We assemble floor-care appliances on our own lines and have our own tool room. Our retail customers now ask for a robot vacuum and mop that looks after itself at a docking station, so that the owner only handles water and dust about once a week.

1. Vacuum hard floor and carpet, and mop hard floor. Sweep into room corners, and mop up to the skirting on at least one side. Carry wet mops at least 9 mm above the floor when crossing carpet.
2. Pass under furniture with 100 mm of clearance, and turn round in a dead end 450 mm wide.
3. Map the home unaided, also in the dark.
4. Cross door sills 25 mm high.
5. Drive at 0.25 m/s or more, and clean for 40 minutes at full power.
6. At the station, charge, refill with water, empty the dust with 0.2 bar of suction, wash the mops with water at 60 °C and dry them with warm air.
7. The station holds at least 4 litres of clean water, 3 litres of waste water and 1.8 litres of dust.
8. The station takes at most 400 mm of wall, stands 520 mm into the room without its cord, and is 660 mm high when shut.
9. The supply is 230 V, rated 1,000 W. Our stock cord ends in an IEC 60320 C13 connector. IEC 60335-1 applies; water must stay away from live parts.
10. Robot and station together weigh at most 15 kg, because one person carries the carton.
11. Volume is 300,000 sets a year. Our lines build and test sub-units before final assembly, so each must work on its own. Owners change wear parts without special tools.
12. The factory cost aim is 280 euros a set.

The designer's answer:

## What the floor asks

I allow 4.5 kg for the robot, or 44 N. At worst two wheels carry it all, 22 N each, and whatever lifts the robot over a sill carries the same. Turning in 450 mm settles the plan: a square-fronted body 350 mm wide sweeps 2 × 175 × √2 = 495 mm, while a round one sweeps 354 about its axle. The mop pads stand out a little at the rear and sweep 2 × (122.4 + 69) = 383 mm.

## Low enough, yet able to see and climb

| Problem | Option | Result |
|---|---|---|
| Mapping | Fixed lidar turret | 111 mm high: too tall |
| | Camera alone | In the dark, sees only as far as its own light |
| | **Lidar that sinks 22 mm** | 89 mm high; raised, its window starts at 90 mm, just above the lid |
| 25 mm sill | 70 mm wheels alone | The edge lies 73° round the tyre, which needs friction of 3.4 |
| | Larger wheels | At friction 0.8, 228 mm diameter |
| | **70 mm wheels and two folding legs** | The wheels rise 28 mm |
| Pad lift | A gear motor per pad | Two more drives per robot |
| | **Reverse the spin motor** | A groove and a friction ring |

Each leg turns about its wheel's axle and carries a 28 mm wheel 53 mm out. Gears of 30 to 12 teeth match its rim speed to the main wheel's (28 × 2.5 = 70). Standing, the robot tips its nose up 13° and rests on a heel roller.

The cost aim decides the pad lift. Each spindle sits in a driven sleeve with a 10.5 mm lead. The friction ring holds it back, so running forward screws the pad down and reversing raises it. Once the pad is down, two dogs carry the torque, and a spring presses it on the floor with an estimated 4.5 N.

## What each drive must give

| Axis | Needed | Available |
|---|---|---|
| Wheel | Slip: 22 N × 0.8 × 35 mm = 0.62 N m | 6 W, 60 : 1: 0.5 N m running, 1.2 peak |
| Leg | 22 N × 53 mm = 1.17 N m | 0.4 × 52/13 = 1.6 N m, about 1.4 after losses |
| Pad spin | 4.5 N × 1.0 × 48 mm = 0.22 N m | 7 W, 60 : 1: 0.25 N m |
| Pad swing | 4.5 N × 65 mm = 0.29 N m | 0.12 × 36/13 = 0.33 N m before losses |
| Rollers | Carpet drag, to be tested | 0.12 N m, 8 N at the rim |
| Side brush | Bristle drag, to be tested | 0.08 N m, 1.3 N at the tips |
| Roller deck lift | Deck's 4 N × 66/16 = 16.5 N on a 1.3 mm cam, with friction 0.05 N m | 0.1 N m |
| Lidar lift | About 2 N | 10 N |

The wheel overhangs its two 686 bearings, which stand 16 mm apart. The inner one takes 22 × 25.5/16 = 35 N, light beside its static rating of about 440 N. At wheel slip the last acetal pinion sees 32 N, or 32/(4.7 × 0.8 × 0.3) = 28 MPa. The leg's small gears are hardened steel.

## Reaching the edges

The right mop swings out 40 mm, which puts its pad 3 mm past the robot's flank. The side brush swings out on a 42 mm arm. With the bumper just touching both walls, the corner is 59 mm from the brush's axis, and the tufts reach 60.

## Water, mains and dust in one tower

Tanks beside the bay would make the station 340 + 2 × 146 = 632 mm wide, so they stand on top. The bay takes the lowest 143 mm; dust bag, suction motor and most mains parts come next, and the tanks stand at 308 mm. This puts water above live parts. The tank well therefore has a closed floor with sealed valve seats, a hood covers the power module, and a curved liner shuts off the wet bay. Tank well and bag box border the mains space, where plain ABS would feed a fire. Both are moulded in ABS V0 like the deck below them, at a higher price per kilo and about 0.2 kg more weight.

At 0.2 bar the 179 × 119 mm bag door is pulled in with 426 N, so it is a ribbed plug that seats on a flange. A 900 W flow heater warms 0.29 l/min by 45 K; one of 1,000 W would take the whole rating and leave nothing for the 20 V supply. Relays run heater, dryer and suction motor one at a time.

A 1 mm steel skin would add about 2.6 kg to the set's 13.7 and break the 15 kg limit. The skin is 3 mm ABS.

## Pieces and how they are made

| Family | Material | Process | What it asks |
|---|---|---|---|
| Chassis, covers, bumper, ramp, dock tanks | ABS | Injection moulding | Mostly 2 to 3 mm walls, 0.6° draft; notch edges lean 3° |
| Dock shell, base, deck, liner, tank well, bag box, mains covers | ABS V0 | Injection moulding | Slides for rear holes in base, deck, liner, well and box |
| Wheel arms, gear cases, legs | PA6-GF30 | Injection moulding | Even walls, draft on sleeves and bosses |
| Larger gears, lift sleeves, pivot blocks | Acetal | Injection moulding | Gates off running faces |
| Motor pinions, leg gears | Sintered steel | Pressing, sintering; leg gears hardened | Straight sides |
| Axles, stubs, plungers | Steel C10C | Cold heading; axles ground | Hexagon heads |
| Tyres, roller skins | TPU | Overmoulding | A core in the mould |
| Dust bin, window, turret top | PC | Injection moulding | Rounded inside corners in the bin |
| Robot tank, wash tray | PP | Injection moulding | Open tops |
| Lid and door seals | Silicone | Pressed in a heated mould | Thin fins |
| Roller cores, emptying duct | ABS | Extrusion, sawing | Constant section |
| Pads, flat seals | Felt, foam, EPDM | Die cutting | Flat outlines |
| Lift bracket, contacts | Galvanised steel, phosphor bronze | Stamping | Simple bends |

Motors, lidar, camera, fan, battery, pumps, heaters, bearings and screws are bought. Eight 18650 cells hold 14.4 × 6.4 = 92 Wh; four would last half as long and miss the running time.

## Leads, assembly and service

Each module has its own lead to the main board. Leads enter the swinging mop and brush arms at their pivots, so they twist rather than stretch. Water runs in 2.5 × 4 and 4 × 6 mm hoses.

Wheel-and-leg, roller, mop, brush and lidar units are built and tested alone, then fitted to the chassis. Fan and tank go in before the lidar unit; board, top frame and bumper follow it. In the dock, the loaded deck goes under the tank well; liner, base and shell close it.

Pads come off their magnets, the roller guard unsnaps and the bin lifts out. The battery is behind four screws. A wheel module needs the top frame and the main board off, which have 13 between them.

## Check against the brief

| Need | Verdict |
|---|---|
| Vacuuming, mopping, corners, skirting | To be tested; a 3 mm gap at both walls puts the corner 63 mm away, beyond the tufts, which must grow to 64 |
| Mops 9 mm clear | Met: 10.5 mm |
| 100 mm furniture, 450 mm dead end | Met: 89 mm with lidar down; turning sweeps 383 mm over the pads, and the brush's soft tufts bend |
| Mapping in the dark | To be tested |
| 25 mm sill | To be tested; wheels rise 28 mm, but how the pads, only 10.5 mm up, pass the edge must be worked out first |
| 0.25 m/s | Met: 80 rpm on 70 mm wheels is 0.29 m/s |
| 40 minutes | To be tested; 92 Wh over 108 W of ratings gives 51 before the motors' losses; 40 allow 138 W, so the motors' currents must be added up |
| Charging, refilling, 0.2 bar emptying, 60 °C wash, drying | To be tested |
| Water and dust | Met: about 4.5, 3.8 and 2.1 litres for 4, 3 and 1.8. A week per filling isn't shown: 0.64 litres a day must cover refills and washes, whose use is still to be calculated |
| Station size | Met: 341 wide over the panel's lip, 468 deep over the inlet's screw heads, 590 high, within 400, 520 and 660 |
| 230 V, 1,000 W | Met: the water heater takes 900 W, and the 20 V supply for pumps and charging can add 65 W; 900 + 65 = 965 W leaves 35 W for the supply's losses |
| C13 cord | Met: C14 inlet |
| IEC 60335-1 | To be tested; the suction motor's cover is open at its ends, and needs a hood against leaks from the hoses above |
| 15 kg | Met: 13.7 kg |
| Sub-units, wear parts | Met: separate modules; a screwdriver is enough |
| 300,000 a year | Not shown; each mould's cavities and cycle time must be settled before tools are ordered |
| 280 euros | Not costed, which must be done before release; served by the reversing pad lift, one moulding for both tanks, one gear in five gear cases and one gear motor type for three movements |

Weak spots still open:
- A jammed wheel at 1.2 N m takes its acetal pinion to about 55 MPa, close to yield; the wheel drivers' current limit must come down towards slip torque.
- The pad swing has little torque in hand; it needs a stronger gear motor, or to swing with the pad raised.
- Many ribs and posts have square roots, which raise stress; the loaded ones need fillets.

design.py (build123d, millimetres) builds the pieces and their assembly, and ends with product, the parts list, where each made piece names the folder of its shop programs. Its other words: bodies: what moves as one, the first standing still; joins: how the copies of a body hold; joints: a tree, each at 0 in the pose drawn; stops: copies that meet at the end of a range; couples: gears, screws, belts and cables; followers: pushed along until they touch; springs: their two ends; cables: drawn only; order: each copy with the way it comes from, and how far; show: about six seconds of the product at work; limbs: a latch, tab or flap that bends as part of its piece; yearly: how many are made in a year; spec: the ratings, loads, sizes and flows of such a product; drives: what moves each axis. Part 1 of 6:

FILE: design.py
"""Robot vacuum and mop with its wash dock.

The robot's own frame: X forward, Y left, Z up, origin on the floor under its centre.
A gear case's frame: z along the shafts, away from the motor, 0 at the inner face of the motor plate; x from the motor to the output.
The dock stands in the product's frame, its front at y = 0.
"""
from collections import defaultdict
from math import acos, asin, atan2, copysign, cos, degrees, dist, hypot, pi, radians, sin, sqrt, tan

from build123d import *


# Mouldings and fits
WALL = 2
DRAFT = 0.6
SHUT_OFF = 3  # the lean of an edge along which a mould's halves shut on each other
PRESS = 0.06  # on the diameter
RUN = 0.3  # on the diameter
PIN_PRESS, HINGE_PRESS = 0.03, 0.04  # a steel pin in glass-filled nylon, and in ABS
GLUE, RETAINER = 0.06, 0.04  # play on the diameter, for adhesive and for the retaining compound under a pinion
SQUEEZE = 0.4  # what a rubber mount loses when it is fitted
SEAL_GAP, SEAL_BAND, SEAL_FIN, SEAL_BITE = 3, 1.2, 0.8, 0.5  # a fin seal: the gap between plug and wall, its band, its fin, and how far the wall bends that
LEAD_IN = 0.4
BARB = 0.2  # on a hose spigot
STRETCH = 0.98  # a rubber sleeve's bore, of what it grips
BEARING_FIT = 0.006  # k5
SPRUE_D = 4.4  # the stub that a sprue leaves on a hidden face
GATE_RELIEF, DIMPLE_D = 0.6, 8  # a gap, a groove or a dimple clears the vestige of a neighbour's gate
BEND = 3.3  # a cable's bend radius, in diameters
PILOT = {2.2: 1.75, 2.9: 2.3, 3.5: 2.8}
CLEAR = {2: 2.3, 2.2: 2.5, 2.9: 3.3, 3: 3.3, 3.5: 3.9}
BOSS = {2.2: 4.8, 2.9: 6.2, 3.5: 7.4}

# Robot body
RADIUS, HEIGHT = 175, 89
NOSE_R, SHOULDER_X = 167.5, -14  # the body steps in behind the bumper
FLOOR_Z, REAR_FLOOR_Z, STEP_X = 14, 23, -28
FLOOR_TOP, REAR_FLOOR_TOP = FLOOR_Z + WALL, REAR_FLOOR_Z + WALL
SEAM_Z, ROOF_Z = 27, 84
ROOF_TOP = ROOF_Z + WALL
LID_NOSE_R = 164
LID_MAGNETS = [(128, 62), (128, -62), (-132, 58), (-132, -58)]
FRAME_SCREWS = [(131, 33), (131, -33), (118, 78), (-21, 165.5), (-21, -165.5), (-88, 140), (-88, -140), (-34, 52), (-34, -52)]
FRAME_SCREW_Z, RIM_LUGS = 33, [(35, NOSE_R), (135, RADIUS), (-135, RADIUS)]  # the lugs locate the top frame: bearing, radius
REAR_HALF, REAR_TOP = 53, 82  # this part of the wall stands on the chassis, so that it is wired and plumbed before the top frame goes on
HATCH, HATCH_Y = (24, 54, -14, 14), 86  # the top frame's switches are plugged in through two hatches
SKID_X, SKID_ANGLE, SKID_Z = 158.5, 29, 5  # one slope, under the nose and on the caster's fork, lifts the front over a sill
BUMPER_Z, BUMPER_TOP, BUMPER_END_X, BUMPER_LIP_R, BUMPER_STROKE = 18, 88.5, -8, 167, 3
TAB_YS, TAB_W, TAB_L, TAB_Z, TAB_BOSS_D = (0, 105, -105), 10, 22, 82, 4.4
BUMPER_SPRING_L, BUMPER_YAW, TAB_SWAY = 12, 0.7, 0.55  # a hit on one flank turns it, and trips that side's switch only
WINDOW_W, WINDOW_Z, WINDOW_TOP, WINDOW_R = 133, 29, 72, 7
NOTCH_ANGLE, NOTCH_HALF, NOTCH_Z = -41, 44.5, 40
BRUSH_GAP, SIDE_GAP_TOP = (-60, -22), 45
CAMERA_GAP, LEG_GAP = (142, 200, -70.5, 70.5), (37, 74, 146, 172)  # x0, x1, y0, y1 of notches behind the bumper
CONTACT_Y, CONTACT_Z, CONTACT_W, CONTACT_H, CONTACT_T, CONTACT_X = 35, 62, 16, 10, 0.4, -173
CONTACT_LEG, CONTACT_LEG_W, CONTACT_HOLE, CONTACT_WING = 7, 7, 1.6, 6.4
REFILL_Y, REFILL_Z, RECEIVER_Y, RECEIVER_Z, PORT_D, REFILL_D = -14, 74, 14, 74, 8, 12
VENT_PITCH, VENT_COUNT, VENT_W, VENT_Z, VENT_TOP = 5, 9, 2.6, 38, 62
CLIFF_SENSORS = [(145, 49, 18), (145, -49, -18), (86, 133, 57), (86, -133, -57)]  # x, y, turn
CLIFF_W, CLIFF_L = 7, 13
CARPET_SENSOR, CARPET_D = (138, 68), 14
SPEAKER, SPEAKER_D = (102, 107), 28
SWITCH_L, SWITCH_W, SWITCH_H = 7, 5, 4
DECK_SWITCH, DECK_SWITCH_Z = (-27.5, 66), 38  # it sees the raised roller hood
WALL_SENSOR, WALL_SENSOR_Z, WALL_SENSOR_L, WALL_SENSOR_W, WALL_SENSOR_H = (12, -163.5), 50, 12, 6, 8
ANTENNA_X, ANTENNA_Z, ANTENNA_L, ANTENNA_H = -3, 74, 36, 10
CAMERA_POSTS, CAMERA_Z = [(146, 36), (146, -36)], 44
CASTER_X, CASTER_D, CASTER_W, CASTER_TRAIL, CASTER_WELL_D, CASTER_TOP, STEM_D = 144, 22, 14, 7, 40, 26, 4
CASTER_BOSS_TOP, THRUST_T = 38, 0.8  # the fork bears on an M4 washer
BATTERY_X, BATTERY_L, BATTERY_W, BATTERY_H = 88.5, 67, 78, 37.4  # eight 18650 cells with their tabs and protection board
BATTERY_PLUG, BATTERY_PLUG_TURN, BATTERY_PLUG_SIZE, BATTERY_BLADES = (114.5, -30.5), 39, (-6, 6, -3, 3), (-4.5, 4.5, -1.2, 1.2)  # the pack plugs in as it is pushed home
BATTERY_BAY_TOP = 53.5
COVER_SCREWS, COVER_T = [(62, 45), (62, -45), (126, 22), (126, -22)], 1.6
BOARD_Z, BOARD_T, BOARD_REAR, BOARD_FRONT, BOARD_HALF = 66, 1.6, 27, 80, 110
BOARD_NOTCH = [(52, 14), (60, 24), (68, 31), (80, 37)]
BOARD_HOLE, ROW_Y, ROW_PITCH = 3.2, 97, 7.8
LEFT_MOTORS, RIGHT_MOTORS = ("left leg", "left wheel", "left mop", "deck lift", "rollers", "lidar lift"), ("right leg", "brush", "right wheel", "brush swing", "right mop", "mop swing")
LEFT_SENSORS = ("left drop", "left cliff", "left bumper", "front left cliff", "carpet", "turret home", "deck home")
RIGHT_SENSORS = ("right drop", "right cliff", "right bumper", "front right cliff", "wall")
THREE_WIRE_SENSORS = LEFT_SENSORS + RIGHT_SENSORS
SOCKETS = {  # the middle of each socket on the main board
    **{name: (71, side * (ROW_Y - k * ROW_PITCH)) for side, names in ((1, LEFT_MOTORS), (-1, RIGHT_MOTORS)) for k, name in enumerate(names)},
    **{name: (33 + 10 * (k % 2), side * (ROW_Y - k // 2 * ROW_PITCH)) for side, names in ((1, LEFT_SENSORS), (-1, RIGHT_SENSORS)) for k, name in enumerate(names)},
    "speaker": (62, 41.5), "pump": (32, 64), "camera": (37, 55), "lidar": (72, 41.5), "keys": (69, 48), "receiver": (44, -81.4), "contacts": (33, -73.5),
    "battery": (62, -46), "fan": (40, -59.5),  # these two are side-entry, to the front and to the rear, so that their plugs fit under the roof
}
RADIO, ANTENNA_SOCKET, CHARGER_CORNER = (39, 37), (44.5, 41.5), (1, -69)
BOARD_SCREWS = [(46.4, 106.6), (46.4, -106.6), (58, 33), (58, -33)]

# Gears: module, teeth, profile shift
MOTOR_PINION, FIRST_WHEEL = (0.6, 12, 0.3), (0.6, 48, -0.3)
SMALL_PINION, SECOND_WHEEL, OUTPUT_WHEEL = (0.8, 12, 0.3), (0.8, 45, -0.3), (0.8, 48, -0.3)
SUN, IDLER, TIP_PINION = (0.8, 30, 0), (0.8, 15, 0), (0.8, 12, 0.25)
ROLLER_GEAR, ROLLER_IDLER = (0.8, 20, -0.3), (0.8, 20, -0.3)
SERVO_PINION, LEG_SECTOR, SWING_SECTOR = (1, 13, 0.25), (1, 52, -0.25), (1, 36, -0.25)
BACKLASH = 0.14  # of the module


def centres(a, b):
    return a[0] * (a[1] + b[1]) / 2


# Gear cases
FIRST_X = centres(MOTOR_PINION, FIRST_WHEEL)
SECOND_X = FIRST_X + centres(SMALL_PINION, SECOND_WHEEL)
ARM = SECOND_X + centres(SMALL_PINION, OUTPUT_WHEEL)
BRUSH_ARM = FIRST_X + centres(SMALL_PINION, OUTPUT_WHEEL)
CASE_H, LAYER_1, LAYER_2, FACE = 11, 0.8, 6, 4
CASE_OUT = CASE_H + WALL
LONG_CASE = [(0, 14), (FIRST_X, 18), (SECOND_X, 21.8), (ARM, 22.8)]  # x, radius
SHORT_CASE = [(0, 14), (FIRST_X, 18), (BRUSH_ARM, 22.8)]
LONG_SCREWS = [(25, 17.5), (25, -17.5), (52, 19.5), (52, -19.5)]
SHORT_SCREWS = [(24, 17.5), (24, -17.5), (48, -22.3)]
PIN_D, PIN_L = 3, 14
PIN_PLAY = 0.2  # each way, in a cover's slot
COLLAR_D, COLLAR_Z, GEAR_GATE_R = 4.4, CASE_H - GATE_RELIEF, 3.1  # a compound gear runs against a collar round its pin, and is gated outside it
PIN_SEAT, PIN_SKIN = (PIN_L - CASE_H) / 2, 0.9
MOTOR_D, MOTOR_L, MOTOR_HOLES, MOTOR_BOSS_D, SLEEVE_D, SLEEVE_DRAFT = 24.4, 31, 17, 6.4, 28.4, 1.2  # 370 size motor face
MOTOR_SHAFT, MOTOR_FLAT = 2, 0.3
SERVO_L, SERVO_W, SERVO_H, SERVO_MOTOR_L, SERVO_HOLES, SERVO_SHAFT, SERVO_FLAT = 28, 17, 13, 26, 22, 4, 1.5
SERVO_GEAR_Z, SERVO_GEAR_H = 2.4, 4.5
STUB_D, STUB_L, STUB_AF, STUB_HEAD = 4, 15, 7, 6

# Wheels and legs
WHEEL_D, WHEEL_W, HUB_D, TREADS, SPOKES = 70, 18, 60, 24, 10
AXLE_X, AXLE_Z, CASE_Y = 2, WHEEL_D / 2, 129
PIVOT_X = AXLE_X + ARM
WHEEL_IN = -21  # the wheel's inner face, in the gear case's frame
TRACK_Y = CASE_Y + WHEEL_IN + WHEEL_W / 2
AXLE_D, AXLE_FLAT, AXLE_AF, AXLE_HEAD, AXLE_PILOT_D = 6, 2.4, 9, 5, 4.7
BUMP, DROOP = 3.6, 23  # degrees: 4 mm up, into the buffer, and 26 mm down
BUFFER_D, BUFFER_W = 13, 8
STOP_R, STOP_D, SPRING_R, SPRING_Y, SPRING_D, SPRING_WIRE, ANCHOR_X = 23.6, 5, 45, 122, 8, 0.8, -24
DROP_SWITCHES = [(PIVOT_X, CASE_Y + 4), (PIVOT_X, -CASE_Y - 4)]  # they see the tips of the spring posts
BLOCK_L, BLOCK_SCREW_X = 21, 14.5
BLOCK_MID = -WALL - 0.3 - BLOCK_L / 2
IDLER_XS = [centres(SUN, IDLER) + k * centres(IDLER, IDLER) for k in range(3)]
LEG_L = IDLER_XS[-1] + centres(IDLER, TIP_PINION) + TIP_PINION[0] * TIP_PINION[2]
LEG_FOLDED, LEG_STANCE, LEG_SWING = 188, 72, 150  # it folds forward, and lands ahead of the centre of mass; stance and swing count from folded
LEG_STOP_R, LEG_STOP_D, LEG_STOP_ANGLE = 12.3, 3.6, 83
LEG_Z, LEG_TRAY_Z, LEG_GEAR_Z, LEG_TOP, LEG_SKIN = 13.4, 21, 23, 27.2, 1.6
LEG_OUTLINE, LEG_SECTOR_SPAN = [(0, 15.6), (LEG_L, 7.6)], (80, 280)
LEG_SCREWS = [(13.5, 11.2), (13.5, -11.2), (36, 8.2), (36, -8.2)]
LEG_SERVO_R = centres(SERVO_PINION, LEG_SECTOR)
BEARING_BOSS_D = 17
TIP_D, TIP_W, TIP_HUB_D, TIP_Z, TIP_HEAD = 28, 7, 22, 13.5, 4
HEEL_X, HEEL_Z, HEEL_D, HEEL_W, HEEL_SCREW_Y = -163, 14, 12, 12, 12.5  # the roller that carries the tail while the robot stands on its legs
HOUSING_Y, HOUSING_T, HOUSING_REAR, HOUSING_FRONT, HOUSING_FRONT_TOP = 102.4, 3.2, -36, 42.3, 72

# Mops and side brush
PAD_D, PAD_T, PAD_HOLE, DISC_D, MOP_X, MOP_Y, MOP_OUT = 138, 6, 36, 130, -99, 69.2, 40
MOP_SWING = 2 * degrees(asin(MOP_OUT / 2 / ARM))
MOP_PIVOT = (MOP_X + sqrt(ARM**2 - (MOP_OUT / 2) ** 2), MOP_Y + MOP_OUT / 2)
MOP_CASE_Z, BRUSH_CASE_Z = REAR_FLOOR_TOP + 0.3 + CASE_OUT, FLOOR_TOP + 0.3 + CASE_OUT
BRUSH_PIVOT, BRUSH_REST, BRUSH_SWING, BRUSH_R, BRUSH_HUB_D, BRUSH_HUB_H, TUFT_ANGLES = (100, -111), 55, 80, 60, 28, 2.9, (0, 70)
TUFT_ROOT, TUFT_W, TUFT_T, TUFT_RAKE = 4, 5, 1.3, 4.5  # lowered, the floor bends their tips up by 2 mm
LIFT_TUBE_D, LIFT_GEAR_H = 15, 4.7
LIFT, LIFT_LEAD, FLOAT, FLOAT_USED = 12, 10.5, 3, 1.5  # a pad hangs 10.5 mm above the floor; the rest of the lift loads its spring
LOWERED = 360 * LIFT / LIFT_LEAD  # degrees
MOP_SPINDLE_D, MOP_SPINDLE_TOP, MOP_SPINDLE_END, MOP_BORE_D, MOP_BORE_END = 10, -21.5, 13.6, 6.45, 5.6
BALL_D, BALL_R, BALL_Z = 3, 5.8, -2.6  # a pin stands in the sleeve, and its ball end runs in the spindle's groove; it only lifts
DRIVE_PIN_D, DRIVE_PIN_Z, CROSS_PIN_L, DOG_Z, DOG_TOP = 2.5, -19, 14, -5.5, -8.5  # lowered, the spindle's cross pin lands on two dogs of the sleeve, which drive it
PLUNGER_AF, PLUNGER_TIP_D, PLUNGER_HEAD_D, PLUNGER_HEAD_T, PLUNGER_END, MOP_DISC_Z = 5, 4.7, 6.3, 1.2, 20.7, 21.8
MOP_SPRING_D, MOP_SPRING_WIRE, MOP_SPRING_L = 6, 0.6, MOP_BORE_END - PLUNGER_HEAD_T - DRIVE_PIN_Z - DRIVE_PIN_D / 2
GLAND_D, GLAND_Z, GLAND_END, GLAND_BOSS_D, KEEPER_T = 12.5, 11.3, 13.1, 15.6, 1  # O-ring 10 x 1.5
BRUSH_LIFT, BRUSH_LEAD, BRUSH_PIN_D, BRUSH_PIN_Z, BRUSH_TOP = 10.5, 48, 2, -7, -9
WEB_GATE_R, WEB_GATE_D = 10, 2.4  # output gear and brush sleeve are gated on a stub on the web, and a groove in the case clears the vestige
BRUSH_LOWERED = 360 * BRUSH_LIFT / BRUSH_LEAD  # degrees
SPINDLE_D, PIVOT_STUB_D = 8, 10
BRUSH_END, BRUSH_AF, BRUSH_HEX, BRUSH_BORE_END, BRUSH_SCREW_Z = 13.2, 5, 4, 2.7, 1.9
SWING_R, SECTOR_H, BRACKET_GAP = centres(SERVO_PINION, SWING_SECTOR), 8, 8.3
MOP_SERVO, BRUSH_SERVO = (180, -90), (60, 150)  # bearing from the pivot, and the way the motor points
MOP_POSTS, BRUSH_POSTS = [(-33, -62.5), (-43, -119)], [(98, -62), (124, -48)]
DRIP_R, NIPPLE_D = 37, 3.2  # the ring of holes in a disc; spigots for hose 2.5 x 4
DRIP_NOZZLES = [(-121, 39), (MOP_X - sqrt(DRIP_R**2 - (MOP_OUT / 2) ** 2), -MOP_PIVOT[1])]  # the right one is over the holes with its pad in or out

# Roller deck
ROLLER_D, ROLLER_XS, ROLLER_Z, ROLLER_FROM, ROLLER_TO = 30, (0, 31), 15, -93, 76.5
ROLLER_L = ROLLER_TO - ROLLER_FROM
CORE_D, CORE_BORE, SKIN_D, VANE_T, VANE_TWIST, PLUG_L, PLUG_RIM = 16, 13, 19, 1.4, 90, 8, 1.5
SKIN_L = ROLLER_L - 2 * PLUG_RIM
HOOD_REAR, HOOD_FRONT, HOOD_Z, HOOD_TOP, HOOD_END, HOOD_OPEN, HOOD_R = -19, 50, 4.5, 34, -101, 85, 9
HINGE_X, HINGE_Z, HINGE_D, HINGE_Y, HINGE_SCREW_X, DECK_LIFT = 82, 34, 5, 50, 90, 7
CHIMNEY, CHIMNEY_TOP = (-12, 8, -22, 22), 54
DECK_SECOND = (6, 26.3)
DECK_MOTOR = (DECK_SECOND[0], DECK_SECOND[1] + centres(SMALL_PINION, SECOND_WHEEL))
DECK_SCREWS, DECK_LOW_SCREW = [(-15, 37.5), (44, 37.5)], (16.5, 7.2)
ROLLER_MOTOR_D, ROLLER_MOTOR_L, ROLLER_MOTOR_SHAFT = 27.7, 33, 2.3
HOOK_YS, HOOK_W, LEDGE_Z, LEDGE = (-78, 78), 10, 12, 0.7
CAM_X, CAM_Z, CAM_D, CAM_THROW, CAM_SERVO_Y, BRACKET_Z, BRACKET_T = 66, 32, 14, 1.3, 72, 20, 1
CAM_RISE, DECK_FLOAT = 2, 2.3  # the cam's lift above working height, and the degrees that the deck can sink below it
BRACKET_SCREWS = [(57, 61), (75, 61)]
BAY_HALF = 102.5

# Bin, fan and water
BIN_REAR, BIN_STEP, BIN_FRONT, BIN_HALF, BIN_SHELF_Z, BIN_TOP, BIN_WALL = -94, -25, 19, 44, 47.5, 82, 1.8
BIN_CORNER = BIN_WALL / 2  # the radius of its inside corners
THROAT, THROAT_TOP, DUCT_SEAL_T = (-15.5, 13, -25.5, 25.5), 68, 4
FILTER_W, FILTER_H, FILTER_T = 68, 38, 9
FLAP_X, FLAP_W, FLAP_Z, FLAP_TOP, FLAP_T = -68, 24, 66.4, 78.9, 1.5
PICK_UP, PICK_UP_WALL, PICK_UP_Z = (FLAP_X - 13, FLAP_X + 13, 30, BIN_HALF), 2.2, 39  # a channel leads from the bin's floor up to the flap
BIN_PEGS, BIN_PEG_D, BIN_CATCH_X, BIN_CATCH_L, BIN_CATCH_W, BIN_SEAL_H = [(-40, 15), (-40, -15)], 6, -15, 9, 16, 3
DUCT_ANGLE, DUCT_W, DUCT_H, DUCT_R, DUCT_WALL = 125, 29, 21, 3, 1.5
OUTLET, OUTLET_ANGLE = (113, 131, 65, 81), 135  # y0, y1, z0, z1 in the rear wall, and its bearing
DUCT_X, DUCT_FROM, DUCT_TO, DUCT_MITRES = -68, 2.5, 93.9, (DUCT_ANGLE - 90, -10.2)
MOUTH_SEAL, MOUTH_OPENING, MOUTH_SEAL_T = (-20, 20, -13, 10.5), (-15.5, 15.5, -8.8, 7), 3  # about the middle of the duct's mouth
FAN_Z, FAN_D, FAN_FRONT, FAN_L, FAN_MOUNT_D = 54, 45, -100, 48, 50
FAN_SADDLES, FAN_SCREWS = (-105, -142), [(-124, 30), (-124, -30)]
TANK_PLAN, TANK_TOP, TANK_WALL = [(-128, -36), (-165, -36), (-157, -63), (-145, -84), (-128, -84)], 79, 1.4
TANK_SCREWS, TANK_MIDDLE = [(-135, -31), (-139, -89)], -65
OVERFLOW, OVERFLOW_D, OVERFLOW_BORE, OVERFLOW_TOP = (-139, -58), 9, 5.4, 76.5  # a standpipe vents the tank, and lets what is too much run out onto the right pad
TANK_NIPPLES = [(-153, 30.5), (-151, 74)]  # x, z: outlet, inlet
PUMP, PUMP_Z = (-147, 58), 29

# Lidar turret
TURRET_X, TURRET_D, CAP_D, KEYS_D, TURRET_LIFT = 90, 72, 60, 38, 22
CARRIAGE_Z, CARRIAGE_TOP, CAGE_D, CAGE_Z, CAGE_T = 55.5, 68, 70, 81, 1.5
CAGE_TOP = CAGE_Z + CAGE_T
EAR_TOP = ROOF_Z - TURRET_LIFT
PILLAR_R, PILLAR_ANGLES, LIDAR_HOLE_R, LIDAR_ANGLES = 30.2, (60, 180, 300), 21, (0, 120, 240)
RODS, ROD_D, ROD_L, LEAD_SCREW = [(8, 46), (8, -46)], 4, 40, (22, 50)  # from the turret's centre
LIFT_CLAMP_SCREWS, LIFT_MOTOR_L = [(124, 50), (112, 61)], 24
TURRET_SWITCH = (118.5, 30)
KEY_BOARD_D, KEY_BOARD_T, KEY_X, KEY_PEGS, KEY_PEG_HOLE = 56, 1, 9.5, [(0, 16), (0, -16)], 2.15
KEY_SOCKET_R, KEY_LEAD_R, KEY_LEAD_ANGLE, KEY_SWITCH_H, KEY_TILT = 22.5, 30.5, 104, 1.5, 3
CAP_T, MICROPHONE_R, MICROPHONE_ANGLES, KEY_BOARD_HOLDS = 1.5, 25.5, (60, 180, 300), (15, 150, 270)

# Dock
DOCK_W, DOCK_D, DOCK_H, DOCK_R, DOCK_WALL, DOCK_SEAM_Y = 340, 258, 590, 62, 3, 66
DOCK_SEAM_GAP = 1  # wider than what shell, well and front scatter together
SHELL_EDGE_Y, FRONT_EDGE_Y = DOCK_SEAM_Y + DOCK_SEAM_GAP / 2, DOCK_SEAM_Y - DOCK_SEAM_GAP / 2
EDGE_DRAFT = 0.5  # of the top and bottom edges of shell, front and panel
INSET = DOCK_WALL + 0.3
SHEET = 3  # the wall of the inner mouldings
SHELL_Z, BAY_Z, PANEL_TOP, RIM_Z, BAY_Y = 0.6, 143, 301, 586, 83
LIP_W, LIP_OUT = 72, 6
LIGHT_W, LIGHT_H, LIGHT_Z = 10, 1.8, 564
FLUTE_PITCH, FLUTE_D, FLUTE_DEPTH = 5, 20, 0.2
RAMP_Y, RAMP_TOP_Y, RAMP_NOSE, PLATFORM_Z, RAMP_R, KERB_Z, KERB_W = -205, 25, 1.5, 12, 35, 26, 12
RAMP_SLOPE = (PLATFORM_Z - RAMP_NOSE) / (RAMP_TOP_Y - RAMP_Y)
WIDE_TREAD, NARROW_TREAD, TREAD_PITCH = (84, 146, -201, -90), (103, 133, -90, -12), 16
STUD_D, STUD_PITCH = 2, 10
CHOCK_H, CHOCK_L = 3, 14  # a hump behind each tread keeps the docked robot against its contacts and seals
RAMP_PEGS = [(120, 34), (-120, 34)]
BASIN_X, BASIN_Y, BASIN_R, TRAY_Z, TRAY_TOP, KNOB_D, KNOB_H = MOP_Y, 113, 72.5, 2.6, 21, 16, 7
SCRAPER_BITE, SUMP_HOSE, SUMP_HOSE_Z = 0.7, (-40, 183), (30, 37)
TROUGH_X, TROUGH_Y, NOZZLE_Z, NOZZLE_D = BASIN_X + 13, (124, 188), 36.5, 6  # a nozzle feeds a trough under each pad
TRAY_SENSOR, TRAY_SENSOR_D = (46, 18), 8  # x, z
SUMP_HALF, SUMP_TO = 56, 190
TRAY_GATE = (0, 117)
DOCKED_Y, LINER_R = 14, 181
LINER_END_Y = 90.5  # its wall ends in a land, behind the shell's edge
RECESS_Z, RECESS_WALL = 40, 2.4  # a closed recess in the liner takes the rear of the pads
SEAT_ANGLES, SEAT_R, SEAT_Z = (30, 150), RADIUS - 0.3, 42  # two ribs centre the robot
PLENUM, PLENUM_TOP, AIR_SLOT_ZS = (-31, 31, 190, 238), 42, (25, 34)  # the dryer blows down into it, and is out of reach of hands and splashes
LINER_EARS = (35, 70, 110, 145)
SUCTION_X, SUCTION_Z, HOSE_D, HOSE_GRIP = 121, 87, 32, 0.6
PORT_SEAL, PORT_SEAL_WALL, PORT_SEAL_T, PORT_SEAL_ANGLE = (-26.5, 26.5, -18.5, 18.5), 6, 11, 47.2
LINER_PORT_D, LINER_PORT_L, PLUNGER_D, PLUNGER_L, PLUNGER_STROKE = 12, 16, 4, 9, 2.5
BASE_POSTS = [(154, 140), (-154, 140), (72, 228), (-72, 228)]
DECK_POSTS = [(-150, 96), (-128, 212), (88, 222), (152, 168)]
FEET = [(150, 60), (-150, 60), (120, 215), (-120, 215)]
MID_TOP = BAY_Z + SHEET
SHELL_SCREW_X, SHELL_SCREW_ZS = 92, (PLATFORM_Z + 3.7, MID_TOP + 3.7, 569.7)
BOX_X, BOX_Y, BOX_TOP = (-55, 145), (20, 145), 283
BOX_SCREWS = [(-58, 40), (-58, 125), (148, 55), (148, 100)]
BAG_RIBS, BAG_Z = (-25, 20, 70, 115), MID_TOP + 11
BOX_INLET_Z, PANEL_MAGNETS, MAGNET_Y = 250, [(-25, 291), (95, 291)], 22
BLOWER_X, BLOWER_Z, BLOWER_D, BLOWER_FROM, BLOWER_L, BLOWER_MOUNT_D = 15, 205, 96, 149, 92, 104
BLOWER_SEAL = (56, 44)
BLOWER_SADDLES, BLOWER_SCREWS = (165, 225), [(BLOWER_X + 59, 195), (BLOWER_X - 59, 195)]
DOCK_BOARD, DOCK_BOARD_L, DOCK_BOARD_W, DOCK_BOARD_Z = (20, 95), 90, 56, BOX_TOP + 4
DOCK_BOARD_HOLE, DOCK_BOARD_HOLES = 2.7, [(41, 24), (-41, 24), (41, -24), (-41, -24)]
DOCK_SOCKETS = {  # from the board's middle
    "power": (-28, 23), "contacts": (-14, 23), "waste pump": (-4, 23), "clean pump": (5, 23), "valve": (14, 23), "dryer": (23, 23), "dosing pump": (32, 23),
    "status light": (14, -23), "beacon": (26, -23), "levels": (2, -23), "tray": (-9, -23),
}
BOTTLE, BOTTLE_Z, BOTTLE_H, BOTTLE_VALVE_D = (-126, -68, 32, 112), MID_TOP + 3.5, 112, 8
BOTTLE_OUTLET = (-90, BOTTLE_Z + 7)  # x, z
POWER_COVER, POWER_COVER_TOP, POWER_COVER_SCREWS = (-101, -52, 150, 252), 258, [(-48.5, 172), (-104.5, 228)]
LEAD_GAP_L, LEAD_GAP_TOP = 19, POWER_COVER_TOP - 20
BOTTLE_BAY, BOTTLE_BAY_SCREWS = (-131, -63, 17, 117), [(-134.5, 56), (-108, 120.5)]
WELL_Z, WELL_TOP, WELL_HALF, WELL_Y, WELL_R = 305, 576, 160, (14, 238), 52
WELL_BOSS_Z = WELL_Z - 10
WELL_FLOOR = WELL_Z + SHEET
FRONT_SCREW_X, FRONT_SCREW_Y, FRONT_SCREW_Z, FRONT_LUG_Y, FRONT_LUG_T = 70, 21, 297, 8.5, 4.6
CAN_X, CAN_Y, CAN_W, CAN_L, CAN_H, CAN_R, CAN_WALL = 76, 126, 146, 172, 228, 34, 3
CAN_CORNER = 1  # the radius round a tank's floor
CAN_VALVE_Y, VALVE_D, RISER_D, RISER_BORE, RISER_TOP, SPIGOT_D = 55, 14, 20, 17, 210, 4.6  # spigots for hose 4 x 6
FLOAT_CAGE_D, FLOAT_CAGE_H, FLOAT_D, FLOAT_H, EMPTY_CAGE_Z, FULL_CAGE_Z = 26, 30, 19, 16, 4, 170
PILASTER_X, PILASTER_W, PILASTER_R, PILASTER_TOP = 148.8, 26, 3.5, 520  # it brings the well's wall, and a reed switch, close to each tank's float
REED_L, REED_W = 20, 8
HANDLE_SCREWS, HANDLE_W, HANDLE_GAP, HANDLE_TOP = [(0, 54), (0, -54)], 22, 28, 36
CAN_LEDGE, CAN_CATCH_L, CAN_CATCH_W, CAN_SEAL_L = 1.2, 15, 24, 4
LID_AXIS_Y, LID_AXIS_Z, LID_HINGE_X, LID_LUG_R, LID_OPEN, LID_NOTCH_Z = 254, 583.5, 80, 3.7, 100, 578.7
WELL_LUG_W, KNUCKLE_W, LID_LUG_W, LID_PIN_L = 24, 4.4, 8, 40  # each pin is in double shear
MAINS_INLET, INLET_CUTOUT, INLET_SPAN = (-42, 120), (-13.75, 13.75, -10, 10), 40  # x, z; IEC 60320 C14 with screw flange
# Bought units that stand on two screwed feet: x, y, seat height, turn, span of the feet
DRYER_AT, WASTE_PUMP_AT = (0, 228, PLENUM_TOP, 0, 100), (-121, 198, PLATFORM_Z + 6, 45, 52)
UNIT_Z = MID_TOP + 10
POWER_AT, HEATER_AT = (-78, 198, UNIT_Z, 90, 84), (-128, 166, UNIT_Z, 90, 46)
CLEAN_PUMP_AT, DOSING_PUMP_AT = (-147, 131, UNIT_Z, 90, 36), (126, 231, UNIT_Z, -35, 36)

STAND_X, STAND_Y, HEADING = -112, -206, -63


# ---------------------------------------------------------------- outlines and features

def polar(r, angle, centre=(0, 0)):
    return centre[0] + r * cos(radians(angle)), centre[1] + r * sin(radians(angle))


def both(points):
    """The points and their mirror images across the X axis."""
    return [(x, side * y) for side in (1, -1) for x, y in points]


def discs(d, places=((0, 0),)):
    with BuildSketch() as sketch:
        with Locations(*places):
            Circle(d / 2)
    return sketch.sketch


def polygon(points, r=0):
    """A polygon with its corners rounded by r; a third number gives one corner a radius of its own."""
    if sum(a[0] * b[1] - a[1] * b[0] for a, b in zip(points, [*points[1:], points[0]])) < 0:
        points = points[::-1]
    with BuildSketch() as sketch:
        Polygon(*[p[:2] for p in points], align=None)
        for p in points:
            if radius := p[2] if len(p) > 2 else r:
                fillet(sketch.vertices().sort_by_distance((*p[:2], 0))[0], radius)
    return sketch.sketch


def rect(x0, x1, y0, y1, r=0):
    return polygon([(x0, y0), (x1, y0), (x1, y1), (x0, y1)], r)


def grown(box, by, r=0):
    x0, x1, y0, y1 = box
    return rect(x0 - by, x1 + by, y0 - by, y1 + by, r)


def bar(a, b, width):
    """A slot with round ends from a to b."""
    with BuildSketch() as sketch:
        with Locations(((a[0] + b[0]) / 2, (a[1] + b[1]) / 2)):
            SlotCenterToCenter(dist(a, b), width, rotation=degrees(atan2(b[1] - a[1], b[0] - a[0])))
    return sketch.sketch


def belt(circles):
    """The outline of a belt drawn anticlockwise round circles (x, y, r)."""
    pairs = list(zip(circles, [*circles[1:], circles[0]]))
    normals = [degrees(atan2(b[1] - a[1], b[0] - a[0]) - acos((a[2] - b[2]) / dist(a[:2], b[:2]))) for a, b in pairs]
    with BuildSketch() as sketch:
        with BuildLine():
            for (a, b), n, following in zip(pairs, normals, [*normals[1:], normals[0]]):
                Line(polar(a[2], n, a), polar(b[2], n, b))
                CenterArc(b[:2], b[2], n, (following - n) % 360)
        make_face()
    return sketch.sketch


def case_outline(stations, inset=0):
    circles = [(x, 0, r - inset) for x, r in stations]
    return belt(circles + circles[-2:0:-1])


def wedge(r, start, end, centre=(0, 0)):
    """A slice of a circle."""
    with BuildSketch() as sketch:
        with BuildLine():
            CenterArc(centre, r, start, end - start)
            Polyline(polar(r, end, centre), centre, polar(r, start, centre))
        make_face()
    return sketch.sketch


def arc_slot(r, start, end, width, centre=(0, 0)):
    with BuildSketch() as sketch:
        with BuildLine(mode=Mode.PRIVATE) as path:
            CenterArc(centre, r, start, end - start)
        SlotArc(path.edges()[0], width)
    return sketch.sketch


def hexagon(across_flats):
    return polygon([polar(across_flats / sqrt(3), 60 * k) for k in range(6)])


def flatted(d, flat):
    """A shaft's section with a flat at that distance from its axis, on +x."""
    return discs(d) & rect(-d, flat, -d, d)


def root_radius(gear):
    module, count, shift = gear
    return module * (count / 2 - 1.25 + shift)


def teeth(gear, span=None):
    """Involute teeth of 20 degrees, one centred on +x; span (first, last) gives a sector."""
    module, count, shift = gear
    base, root, tip = module * count / 2 * cos(radians(20)), root_radius(gear), module * (count / 2 + 1 + shift)
    involute = lambda angle: tan(angle) - angle
    half = lambda r: degrees((pi / 2 + 2 * shift * tan(radians(20)) - BACKLASH / 2) / count + involute(radians(20)) - involute(acos(min(base / r, 1))))
    start = base if base > root + 0.2 else root
    radii, pitch = (start, (start + tip) / 2, tip), 360 / count
    numbers = range(span[0], span[1] + 1) if span else range(count)
    edges, feet = [], []
    for k in numbers:
        flanks = [[polar(r, k * pitch + way * half(r)) for r in radii] for way in (-1, 1)]
        feet.append([polar(root, k * pitch + way * half(start)) for way in (-1, 1)])
        edges += [*(Edge.make_three_point_arc(*flank) for flank in flanks), Edge.make_line(flanks[0][2], flanks[1][2])]
        edges += [Edge.make_line(foot, flank[0]) for foot, flank in zip(feet[-1], flanks) if start > root]
    feet.append([(0, 0), (0, 0)] if span else feet[0])
    edges += [Edge.make_line(a[1], b[0]) for a, b in zip(feet, feet[1:] + feet[:1] * bool(span))]
    face = Face(Wire(edges))
    return Sketch([face if face.normal_at().Z > 0 else -face])


def pad(outline, z0, z1, draft=DRAFT, on=Plane.XY, mode=Mode.ADD, r=0):
    """Extrudes the outline from height z0 to z1 above the plane; it narrows by the draft on its way, and r rounds the edges of its end."""
    way = on.z_dir * (1 if z1 > z0 else -1)
    solids = [Solid.extrude(on.offset(z0) * face, way * abs(z1 - z0)) for face in outline.faces()]
    if draft:
        neutral = Plane(on.offset(z0).origin, z_dir=way)
        solids = [s.draft([f for f in s.faces() if abs(f.normal_at().dot(way)) < 0.5], neutral, draft) for s in solids]
    if r:
        solids = [s.fillet(r, s.faces().sort_by(Axis((0, 0, 0), way))[-1].edges()) for s in solids]
    add(solids, mode=mode)


def pocket(outline, z0, z1, draft=DRAFT, on=Plane.XY, r=0):
    """Cuts the outline from its mouth at z0 to z1; r rounds the corners of its floor."""
    pad(outline, z0, z1, draft, on, Mode.SUBTRACT, r)


def holes(d, places, z0, z1, on=Plane.XY):
    pocket(discs(d, places), z0, z1, 0, on)


def lead_in(outline, z, inward, on=Plane.XY):
    """Chamfers the mouth, at height z, of a hole that runs up (1) or down (-1); the outline is the chamfer's wide end."""
    pocket(outline, z, z + inward * (LEAD_IN + 0.1), 45, on)


def spigots(d, places, z0, z1, on=Plane.XY):
    """Hose spigots from z0 to z1, each with a barb at its end."""
    pad(discs(d, places), z0, z1, 0, on)
    pad(discs(d + 2 * BARB, places), z1 - copysign(2.5, z1 - z0), z1, 4, on)


def fin_seal(wall, length):
    """A band for a plug, with a thin fin that folds over on the wall; wall(inset) is that wall's outline."""
    with BuildPart() as seal:
        pad(wall(SEAL_GAP - SEAL_BAND) - wall(SEAL_GAP), 0, length, 0)
        pad(wall(-SEAL_BITE) - wall(SEAL_GAP - SEAL_BAND / 2), (length - SEAL_FIN) / 2, (length + SEAL_FIN) / 2, 0)
    return seal.part


def seal_plug(wall, z0, z1, on=Plane.XY):
    """The plug that stretches a fin seal from z0 to z1, and its lead-in."""
    pad(wall(SEAL_GAP - 0.1), z0, z1, on=on)
    pad(wall(SEAL_GAP), z1, z1 + copysign(1.5, z1 - z0), 12, on)


def turned(profile, at=(0, 0), mode=Mode.ADD):
    """Revolves a profile of (radius, z) about the upright axis at a place."""
    revolve(Plane.XZ.shift_origin((at[0], 0, 0)).offset(-at[1]) * polygon(profile), Axis((*at, 0), (0, 0, 1)), mode=mode)


def pilots(screw, places, z0, z1):
    """Holes for tapping screws, with draft about their mean size."""
    pocket(discs(PILOT[screw] + taper(abs(z1 - z0)), places), z0, z1)


def bosses(places, screw, z0, z1, depth):
    """Bosses from z0 to z1, with pilot holes of that depth for tapping screws."""
    pad(discs(BOSS[screw] + 2 * abs(z1 - z0) * tan(radians(DRAFT)), places), z0, z1)
    pilots(screw, places, z1, z1 + (depth if z0 > z1 else -depth))


def posts(places, screw, z0, z1, depth=8.5):
    """Tall bosses on a floor whose underside is at z0, cored out from below."""
    spread = 2 * (z1 - z0) * tan(radians(DRAFT))
    pad(discs(BOSS[screw] + spread, places), z0, z1)
    pocket(discs(BOSS[screw] + spread - 3, places), z0, z1 - depth)
    holes(PILOT[screw], places, z1, z1 - depth)


def barb_window(reach, width, arm_t, catch, release, plate_t):
    """x0, x1, y0, y1 on the plate's far face. A hook's arm, and the steel that forms its barb, taper from there."""
    lean = taper(reach + plate_t, SHUT_OFF)
    return -catch - 0.2 - lean, taper(reach + plate_t), -(width + lean) / 2, (width + lean) / 2


def hook(reach, width, arm_t, catch, release, plate_t):
    """It stands on a plate that lies under z = 0, and catches over a ledge that ends at x = -0.1, z = reach; release is the rise of its catching face."""
    under, barb, tip = reach + 0.05, -catch - 0.1, reach + release + 3
    half = barb_window(reach, width, arm_t, catch, release, plate_t)[3]
    with BuildPart() as arm:
        pad(polygon([(taper(reach + plate_t), -plate_t), (arm_t, -plate_t), (arm_t - 0.2, tip), (0.3, tip), (barb, under + release + 0.55), (barb, under + release), (0, under)]), -width, width, 0, SIDE)
        pad(rect(-5, 5, -half, half), -plate_t, tip + 1, SHUT_OFF, mode=Mode.INTERSECT)
    return arm.part


def catches(places, reach, width, arm_t, catch, release, plate_t):
    """Springy hooks on tabs at a plate's edge, each with the window through which its barb is moulded."""
    x0, x1, y0, y1 = barb_window(reach, width, arm_t, catch, release, plate_t)
    for place in places:
        pad(rect(-3, arm_t, -width / 2 - 5, width / 2 + 5), -plate_t, 0, 0, Plane(place))
        pocket(rect(x0 - 0.1, x1, y0 - 0.1, y1 + 0.1), -plate_t, 0, 0, Plane(place))
        add(place * hook(reach, width, arm_t, catch, release, plate_t))


def smooth(edge, part):
    """Whether the part's two faces at that edge run into each other without a corner."""
    a, b = (face.normal_at(edge @ 0.5) for face in part.faces() if edge in face.edges())
    return a.get_angle(b) < 5


def taper(length, draft=DRAFT):
    """What one wall loses to draft over that length."""
    return length * tan(radians(draft))


SIDE = Plane((0, 0, 0), x_dir=(1, 0, 0), z_dir=(0, -1, 0))  # sketch in x and z; heights run along -y
ACROSS = Plane.YZ  # sketch in y and z; heights run along +x
ORIGIN = [(0, 0)]
FLIP = Rot(180, 0, 0)


def handed(part, side):
    return part if side > 0 else mirror(part, Plane.XZ)


# ---------------------------------------------------------------- gears and shafts

def gear_wheel(gear, z0, z1, hub_d, web_at_top=False):
    """A toothed rim on a web, cored out from one face."""
    pad(teeth(gear), z0, z1, 0)
    mouth, floor = (z0, z1 - WALL) if web_at_top else (z1, z0 + WALL)
    pocket(discs(2 * root_radius(gear) - 3.6) - discs(hub_d), mouth, floor, 0)


def make_first_gear():
    with BuildPart() as gear:
        gear_wheel(FIRST_WHEEL, LAYER_1, LAYER_1 + FACE, 12.4, web_at_top=True)
        pocket(discs(12.6) - discs(6.4), LAYER_1, LAYER_1 + FACE - WALL, 0)
        pad(discs(6.4), LAYER_1, 0.2, 0)
        pad(teeth(SMALL_PINION), LAYER_1 + FACE, COLLAR_Z - 0.2, 0)
        holes(PIN_D + 0.15, ORIGIN, 0, CASE_H)
    return gear.part


def make_second_gear():
    with BuildPart() as gear:
        gear_wheel(SECOND_WHEEL, LAYER_2, LAYER_2 + FACE, 8)
        pad(discs(8), LAYER_2 + FACE, COLLAR_Z - 0.2, 0)
        pad(teeth(SMALL_PINION), LAYER_2, 0.2, 0)
        holes(PIN_D + 0.15, ORIGIN, 0, CASE_H)
    return gear.part


def make_output_gear():
    with BuildPart() as gear:
        gear_wheel(OUTPUT_WHEEL, LAYER_1, LAYER_1 + LIFT_GEAR_H, 10)
        pad(discs(8.6) + discs(WEB_GATE_D, [(WEB_GATE_R, 0)]), LAYER_1, 0.05, 0)
        pad(discs(8.8), LAYER_1 + LIFT_GEAR_H, CASE_H - 0.05)
        pocket(flatted(AXLE_D - PRESS, AXLE_FLAT - PRESS / 2), 0, CASE_H, 0)
        lead_in(flatted(AXLE_D + 2 * LEAD_IN, AXLE_FLAT + LEAD_IN), 0.05, 1)
    return gear.part


def plain_gear(gear, height, bore):
    with BuildPart() as wheel:
        pad(teeth(gear), 0, height, 0)
        pocket(bore, 0, height, 0)
    return wheel.part


def motor_shaft_end(d, play=0):
    return flatted(d + play, (d + play) / 2 - MOTOR_FLAT)


def make_motor_pinion():
    return plain_gear(MOTOR_PINION, FACE + 0.4, motor_shaft_end(MOTOR_SHAFT, RETAINER))


def make_roller_pinion():
    return plain_gear(SMALL_PINION, FACE + 0.4, motor_shaft_end(ROLLER_MOTOR_SHAFT, RETAINER))


def make_servo_pinion():
    return plain_gear(SERVO_PINION, SERVO_GEAR_H, flatted(SERVO_SHAFT + RETAINER, SERVO_FLAT + RETAINER / 2))


def make_leg_idler():
    return plain_gear(IDLER, FACE, discs(PIN_D + 0.15))


def make_tip_pinion():
    return plain_gear(TIP_PINION, FACE, discs(STUB_D - 0.01))


def make_roller_gear():
    return plain_gear(ROLLER_GEAR, FACE, discs(STUB_D - PRESS))


def make_roller_idler():
    return plain_gear(ROLLER_IDLER, FACE, discs(PIN_D + 0.15))


def make_sun_gear():
    return plain_gear(SUN, FACE, flatted(AXLE_D + RETAINER, AXLE_FLAT + RETAINER / 2))


AXLE_END, AXLE_NECK = LEG_TOP + LEG_SKIN, LEG_GEAR_Z + FACE - 0.5
TIP_STUB_Z = TIP_Z + TIP_HEAD + 0.5


def make_axle():
    """Its hexagon drives the wheel, its flat the output and sun gears; the leg's cover runs on its round pilot."""
    r, pilot = (AXLE_D + BEARING_FIT) / 2, AXLE_PILOT_D / 2
    with BuildPart() as axle:
        turned([(0, WHEEL_IN), (r, WHEEL_IN), (r, AXLE_NECK), (pilot, LEG_TOP), (pilot, AXLE_END - 0.3), (pilot - 0.3, AXLE_END), (0, AXLE_END)])
        pad(hexagon(AXLE_AF), WHEEL_IN, WHEEL_IN + AXLE_HEAD, 0)
        pocket(rect(AXLE_FLAT, AXLE_D, -AXLE_D, AXLE_D), 0, AXLE_END, 0)
    return axle.part


def make_stub(head, length):
    """A hexagon that drives a roller or a tip wheel; the shank is knurled only under its gear."""
    r = (STUB_D + BEARING_FIT) / 2
    with BuildPart() as stub:
        turned([(0, 0), (r, 0), (r, length - 0.3), (r - 0.3, length), (0, length)])
        pad(hexagon(STUB_AF), -head, 0, 0)
    return stub.part


# ---------------------------------------------------------------- gear cases

MOTOR_SCREWS = [(0, MOTOR_HOLES / 2), (0, -MOTOR_HOLES / 2)]
SERVO_SCREWS = [(SERVO_HOLES / 2, 0), (-SERVO_HOLES / 2, 0)]


def motor_plate(stations, screws, pins, sleeve_l):
    """The lid of a gear case, with the motor's sleeve and face holes. The first gear pin locates it; the second stands in a slot."""
    pad(case_outline(stations) + discs(BOSS[2.2] + 0.4, screws) + discs(SLEEVE_D + 1.2), 0, -WALL, 0)
    pad(discs(SLEEVE_D), -WALL, -WALL - sleeve_l, SLEEVE_DRAFT)
    pocket(discs(MOTOR_D + 0.1 + 2 * taper(sleeve_l)), -WALL - sleeve_l, -WALL)
    holes(MOTOR_BOSS_D + 0.1, ORIGIN, 0, -WALL)
    holes(CLEAR[3], MOTOR_SCREWS, 0, -WALL)
    holes(CLEAR[2.2], screws, 0, -WALL)
    seat = PIN_D - PIN_PRESS
    pocket(discs(seat, [(pins[0], 0)]) + [bar((x - PIN_PLAY, 0), (x + PIN_PLAY, 0), seat) for x in pins[1:]], 0, -PIN_SEAT - 0.05, 0)


def gear_tray(stations, screws, pins):
    pad(case_outline(stations), 0, CASE_OUT)
    pad(discs(BOSS[2.2] + 0.4, screws), 0, CASE_OUT)
    pocket(case_outline(stations, 1.8), 0, CASE_H, r=0.9)
    pad(discs(BOSS[2.2], screws), CASE_OUT, 0)
    pad(discs(COLLAR_D, [(x, 0) for x in pins]), CASE_H, COLLAR_Z, 0)
    for mouth in (0, CASE_OUT):
        pilots(2.2, screws, mouth, CASE_OUT / 2)
    holes(PIN_D - PIN_PRESS, [(x, 0) for x in pins], COLLAR_Z, CASE_H + PIN_SEAT)


def gate_groove(x, face, way):
    """It clears the stub on the web of the gear that turns about x."""
    centre, width = [(x, 0)], WEB_GATE_D + 1
    pocket(discs(2 * WEB_GATE_R + width, centre) - discs(2 * WEB_GATE_R - width, centre), face, face + way * GATE_RELIEF, 0)


def bearing_seat(x, face, way, d, width, opening):
    """A boss on the outside of a wall, with a seat that opens to the wall's inner face."""
    end = face + way * (width + 1.5)
    pad(discs(BEARING_BOSS_D, [(x, 0)]), face + way * WALL, end)
    holes(d - 0.04, [(x, 0)], face, face + way * width)
    holes(opening, [(x, 0)], face, end)
    lead_in(discs(d + 2 * LEAD_IN, [(x, 0)]), face, way)


STOP_PEG = polar(STOP_R, 90 + DROOP / 2)
SERVO_FLANGE = (ARM - 16, ARM + 16, 15, LEG_SERVO_R + 8)
LEG_STOP_PEG = polar(LEG_STOP_R, LEG_STOP_ANGLE, (ARM, 0))


def make_wheel_arm(side):
    """Its sleeve is the suspension's pivot; its post carries the spring's peg and the stop peg."""
    with BuildPart() as arm:
        pad(belt([(0, 14, 9), (0, SPRING_R, 3.5)]), 0, -WALL, 0)
        motor_plate(LONG_CASE, LONG_SCREWS, (FIRST_X, SECOND_X), BLOCK_L + 1)
        bearing_seat(ARM, 0, -1, 13, 5, 10.5)  # 686 bearing
        gate_groove(ARM, 0, -1)
        pad(discs(5, [(0, SPRING_R)]), -WALL, SPRING_Y - CASE_Y - 3)
        holes(2, [(0, SPRING_R)], 0, SPRING_Y - CASE_Y - 1.5)
        pad(discs(STOP_D, [STOP_PEG]), -WALL, -WALL - BUFFER_W - 1)
        holes(2, [STOP_PEG], 0, -BUFFER_W)
        pad(rect(-0.8, 0.8, STOP_R + 5, SPRING_R - 4), -WALL, -3.3, 0)
    return handed(arm.part, side)


def make_arm_buffer():
    """It sits on the stop peg and sets the ride height: the robot's weight rests it on one of the block's lugs."""
    with BuildPart() as buffer:
        pad(discs(BUFFER_D) - discs(STOP_D * STRETCH), 0, BUFFER_W, 0)
    return buffer.part

def make_wheel_case(side):
    """Its bearing boss is the leg's pivot; its flange carries the leg's gear motor."""
    with BuildPart() as case:
        pad(grown(SERVO_FLANGE, 0, 4), CASE_H, CASE_OUT, 0)
        gear_tray(LONG_CASE, LONG_SCREWS, (FIRST_X, SECOND_X))
        bearing_seat(ARM, CASE_H, 1, 13, 5, 10.5)  # 686 bearing
        holes(7, [(ARM, LEG_SERVO_R)], CASE_H, CASE_OUT)
        holes(CLEAR[2], [(ARM + x, LEG_SERVO_R) for x, _ in SERVO_SCREWS], CASE_H, CASE_OUT)
        pad(discs(LEG_STOP_D, [LEG_STOP_PEG]), CASE_OUT, LEG_Z + WALL, 0)
    return handed(case.part, side)


BLOCK_FOOT = FLOOR_TOP - AXLE_Z
UPRIGHT = Plane((0, 0, 0), x_dir=(1, 0, 0), z_dir=(0, 1, 0))  # sketch in x and -z; heights run along +y
BLOCK_SCREWS = [(BLOCK_SCREW_X, -BLOCK_MID), (-BLOCK_SCREW_X, -BLOCK_MID)]


def make_pivot_block():
    """The arm's bearing, with two lugs that stop the suspension."""
    outer, inner = BLOCK_MID + BLOCK_L / 2, BLOCK_MID - BLOCK_L / 2
    lugs = [Rot(0, 0, 90 + way * DROOP / 2) * rect(12, STOP_R + 3, *sorted((way * (BUFFER_D / 2 - 0.1), way * (BUFFER_D / 2 + 3.2)))) for way in (1, -1)]
    feet = [rect(x - 1.1, x + 1.1, BLOCK_FOOT - 1, -6) for x, _ in BLOCK_SCREWS]
    with BuildPart() as block:
        for end in (outer, inner):
            pad(discs(SLEEVE_D + 5) + feet + lugs, BLOCK_MID, end)
        pad(discs(BOSS[2.2] + 0.6, BLOCK_SCREWS), BLOCK_FOOT, -4, 0, UPRIGHT)
        pocket(rect(-20, 20, BLOCK_FOOT - 3, BLOCK_FOOT), outer, inner, 0)
        pocket(discs(SLEEVE_D + RUN), outer, inner, SLEEVE_DRAFT)
        lead_in(discs(SLEEVE_D + RUN + 2 * LEAD_IN), outer, -1)
        holes(PILOT[2.2], BLOCK_SCREWS, BLOCK_FOOT, BLOCK_FOOT + 8, UPRIGHT)
    return block.part


def make_wheel_hub():
    top = WHEEL_IN + WHEEL_W
    with BuildPart() as hub:
        pad(discs(HUB_D), WHEEL_IN, top)
        pocket(discs(HUB_D - 2 * WALL - 2 * taper(WHEEL_W)), top, WHEEL_IN + WALL, r=WALL / 2)
        pad(Sketch([Rot(0, 0, 360 * k / SPOKES) * rect(5, HUB_D / 2 - 1.5, -0.7, 0.7) for k in range(SPOKES)]), WHEEL_IN + WALL, -9)
        pad(discs(13.6), WHEEL_IN + WALL, WHEEL_IN + AXLE_HEAD + WALL)
        pad(discs(10.4), WHEEL_IN + WALL, -6.8)
        pocket(hexagon(AXLE_AF + 0.15), WHEEL_IN, WHEEL_IN + AXLE_HEAD)
        holes(AXLE_D - PRESS, ORIGIN, WHEEL_IN, 0)
        pocket(discs(AXLE_D + 0.6), -6.8, WHEEL_IN + AXLE_HEAD + 3)
    return hub.part


def make_tyre():
    """Two staggered rows of blocks."""
    top, middle, pitch = WHEEL_IN + WHEEL_W, WHEEL_IN + WHEEL_W / 2, 360 / TREADS
    gaps = lambda turn: Sketch([Rot(0, 0, turn + pitch * k) * rect(WHEEL_D / 2 - 2, WHEEL_D, -1.4, 1.4) for k in range(TREADS)])
    with BuildPart() as tyre:
        pad(discs(WHEEL_D), WHEEL_IN, top, 0)
        chamfer(tyre.edges().filter_by(GeomType.CIRCLE), 0.8)
        pocket(gaps(pitch / 4), WHEEL_IN, middle - 1, 0)
        pocket(gaps(-pitch / 4), top, middle + 1, 0)
        pocket(discs(HUB_D), WHEEL_IN, top)
    return tyre.part


def leg_outline(inset=0):
    return case_outline(LEG_OUTLINE, inset)


def make_leg(side):
    """A drum with the sector that swings it and the slot of its stop, and on that a tray for the idler train."""
    floor, idlers, stop, drum_r = LEG_TRAY_Z + LEG_SKIN, [(x, 0) for x in IDLER_XS], LEG_STOP_ANGLE + 360 - LEG_FOLDED, LEG_OUTLINE[0][1]
    with BuildPart() as leg:
        pad(teeth(LEG_SECTOR, (15, 39)), LEG_Z, LEG_Z + FACE, 0)
        pocket(wedge(root_radius(LEG_SECTOR) - 2.2, 110, 264), LEG_Z + FACE, LEG_Z + WALL, 0)
        pad(discs(2 * drum_r - 0.1), LEG_TRAY_Z, LEG_Z)
        pad(wedge(drum_r + 0.1, *LEG_SECTOR_SPAN), LEG_Z, LEG_TRAY_Z)
        pad(leg_outline(), LEG_TRAY_Z, LEG_TOP)
        pocket(leg_outline(1.5), LEG_TOP, floor, r=0.7)
        pad(discs(BEARING_BOSS_D + 4) + discs(6.4, idlers) + discs(7.4, [(LEG_L, 0)]), floor, LEG_GEAR_Z - 0.2, 0)
        bosses(LEG_SCREWS, 2.2, LEG_TRAY_Z, LEG_TOP, 5.2)
        holes(BEARING_BOSS_D + RUN, ORIGIN, LEG_Z, LEG_TOP)
        lead_in(discs(BEARING_BOSS_D + RUN + 2 * LEAD_IN), LEG_Z, 1)
        pocket(arc_slot(LEG_STOP_R, stop - LEG_SWING, stop, LEG_STOP_D + 0.1), LEG_Z, LEG_TRAY_Z - 0.4)
        pocket(arc_slot(LEG_STOP_R, stop + 26, stop + 334 - LEG_SWING, 3.2), LEG_Z, LEG_TRAY_Z - 0.4)
        holes(PIN_D - PIN_PRESS, idlers, LEG_TOP, LEG_TRAY_Z)
        holes(STUB_D + 0.15, [(LEG_L, 0)], LEG_TRAY_Z, LEG_TOP)
    return handed(leg.part, side)


def make_leg_cover():
    """The last idler's pin locates it; the other two stand in slots."""
    idlers = [(x, 0) for x in IDLER_XS]
    with BuildPart() as cover:
        pad(leg_outline(0.1) + discs(BOSS[2.2], LEG_SCREWS), LEG_TOP, AXLE_END, 0)
        holes(CLEAR[2.2], LEG_SCREWS, LEG_TOP, AXLE_END)
        holes(AXLE_PILOT_D + 0.2, ORIGIN, LEG_TOP, AXLE_END)
        holes(STUB_D + 0.15, [(LEG_L, 0)], LEG_TOP, AXLE_END)
        pad(discs(PIN_D + 2.4, idlers), AXLE_END, AXLE_END + 1.2, 0)
        pocket(discs(PIN_D + 0.04, idlers[-1:]) + [bar((x - PIN_PLAY, 0), (x + PIN_PLAY, 0), PIN_D + 0.04) for x in IDLER_XS[:-1]], LEG_TOP, AXLE_END + 0.25, 0)
    return cover.part


def make_tip_hub():
    with BuildPart() as hub:
        pad(discs(TIP_HUB_D), TIP_W, 0)
        pocket(discs(TIP_HUB_D - 3.8) - discs(11.4), 0, TIP_W - WALL)
        pocket(hexagon(STUB_AF + 0.14), 0, TIP_STUB_Z - TIP_Z)
        holes(STUB_D - PIN_PRESS, ORIGIN, 0, TIP_W)
        holes(STUB_D + 0.6, ORIGIN, TIP_W, TIP_W - 0.6)
    return hub.part


def make_tip_tyre():
    with BuildPart() as tyre:
        pad(discs(TIP_D), 0, TIP_W, 0)
        chamfer(tyre.edges().filter_by(GeomType.CIRCLE), 0.6)
        pocket(Sketch([Rot(0, 0, 22.5 * (k + 0.5)) * rect(TIP_D / 2 - 1, TIP_D, -0.9, 0.9) for k in range(16)]), 0, TIP_W, 0)
        pocket(discs(TIP_HUB_D), TIP_W, 0)
    return tyre.part


def swing_sector(span):
    pad(teeth(SWING_SECTOR, span) - discs(SLEEVE_D - 1), -WALL, -WALL - SECTOR_H, 0)


def lift_tower(x, d, spindle_top):
    """A cap over the raised spindle."""
    top = spindle_top - 0.1
    pad(discs(d + 3.2, [(x, 0)]), -WALL, top - 1.1)
    pocket(discs(d, [(x, 0)]), 0, top, 1)


def make_mop_plate():
    with BuildPart() as plate:
        motor_plate(LONG_CASE, LONG_SCREWS, (FIRST_X, SECOND_X), 14)
        swing_sector((-3, 3))
        pad(discs(28, [(ARM, 0)]), -WALL, -7)
        lift_tower(ARM, LIFT_TUBE_D + 1, MOP_SPINDLE_TOP - 0.4)
        holes(24 - 0.04, [(ARM, 0)], 0, -5)  # 6802 bearing
        holes(20, [(ARM, 0)], 0, -5.4)
        lead_in(discs(24 + 2 * LEAD_IN, [(ARM, 0)]), 0, -1)
    return plate.part


def make_brush_plate():
    with BuildPart() as plate:
        motor_plate(SHORT_CASE, SHORT_SCREWS, (FIRST_X,), 14)
        swing_sector((-10, 1))
        lift_tower(BRUSH_ARM, LIFT_TUBE_D + RUN - 0.15, BRUSH_TOP)
    return plate.part


def swinging_tray(stations, screws, pins):
    """A gear tray with a pivot stub."""
    gear_tray(stations, screws, pins)
    pad(discs(PIVOT_STUB_D), CASE_OUT, CASE_OUT + WALL + 0.2, 0)
    holes(PIVOT_STUB_D - 3.6, ORIGIN, CASE_OUT + WALL + 0.2, CASE_OUT)
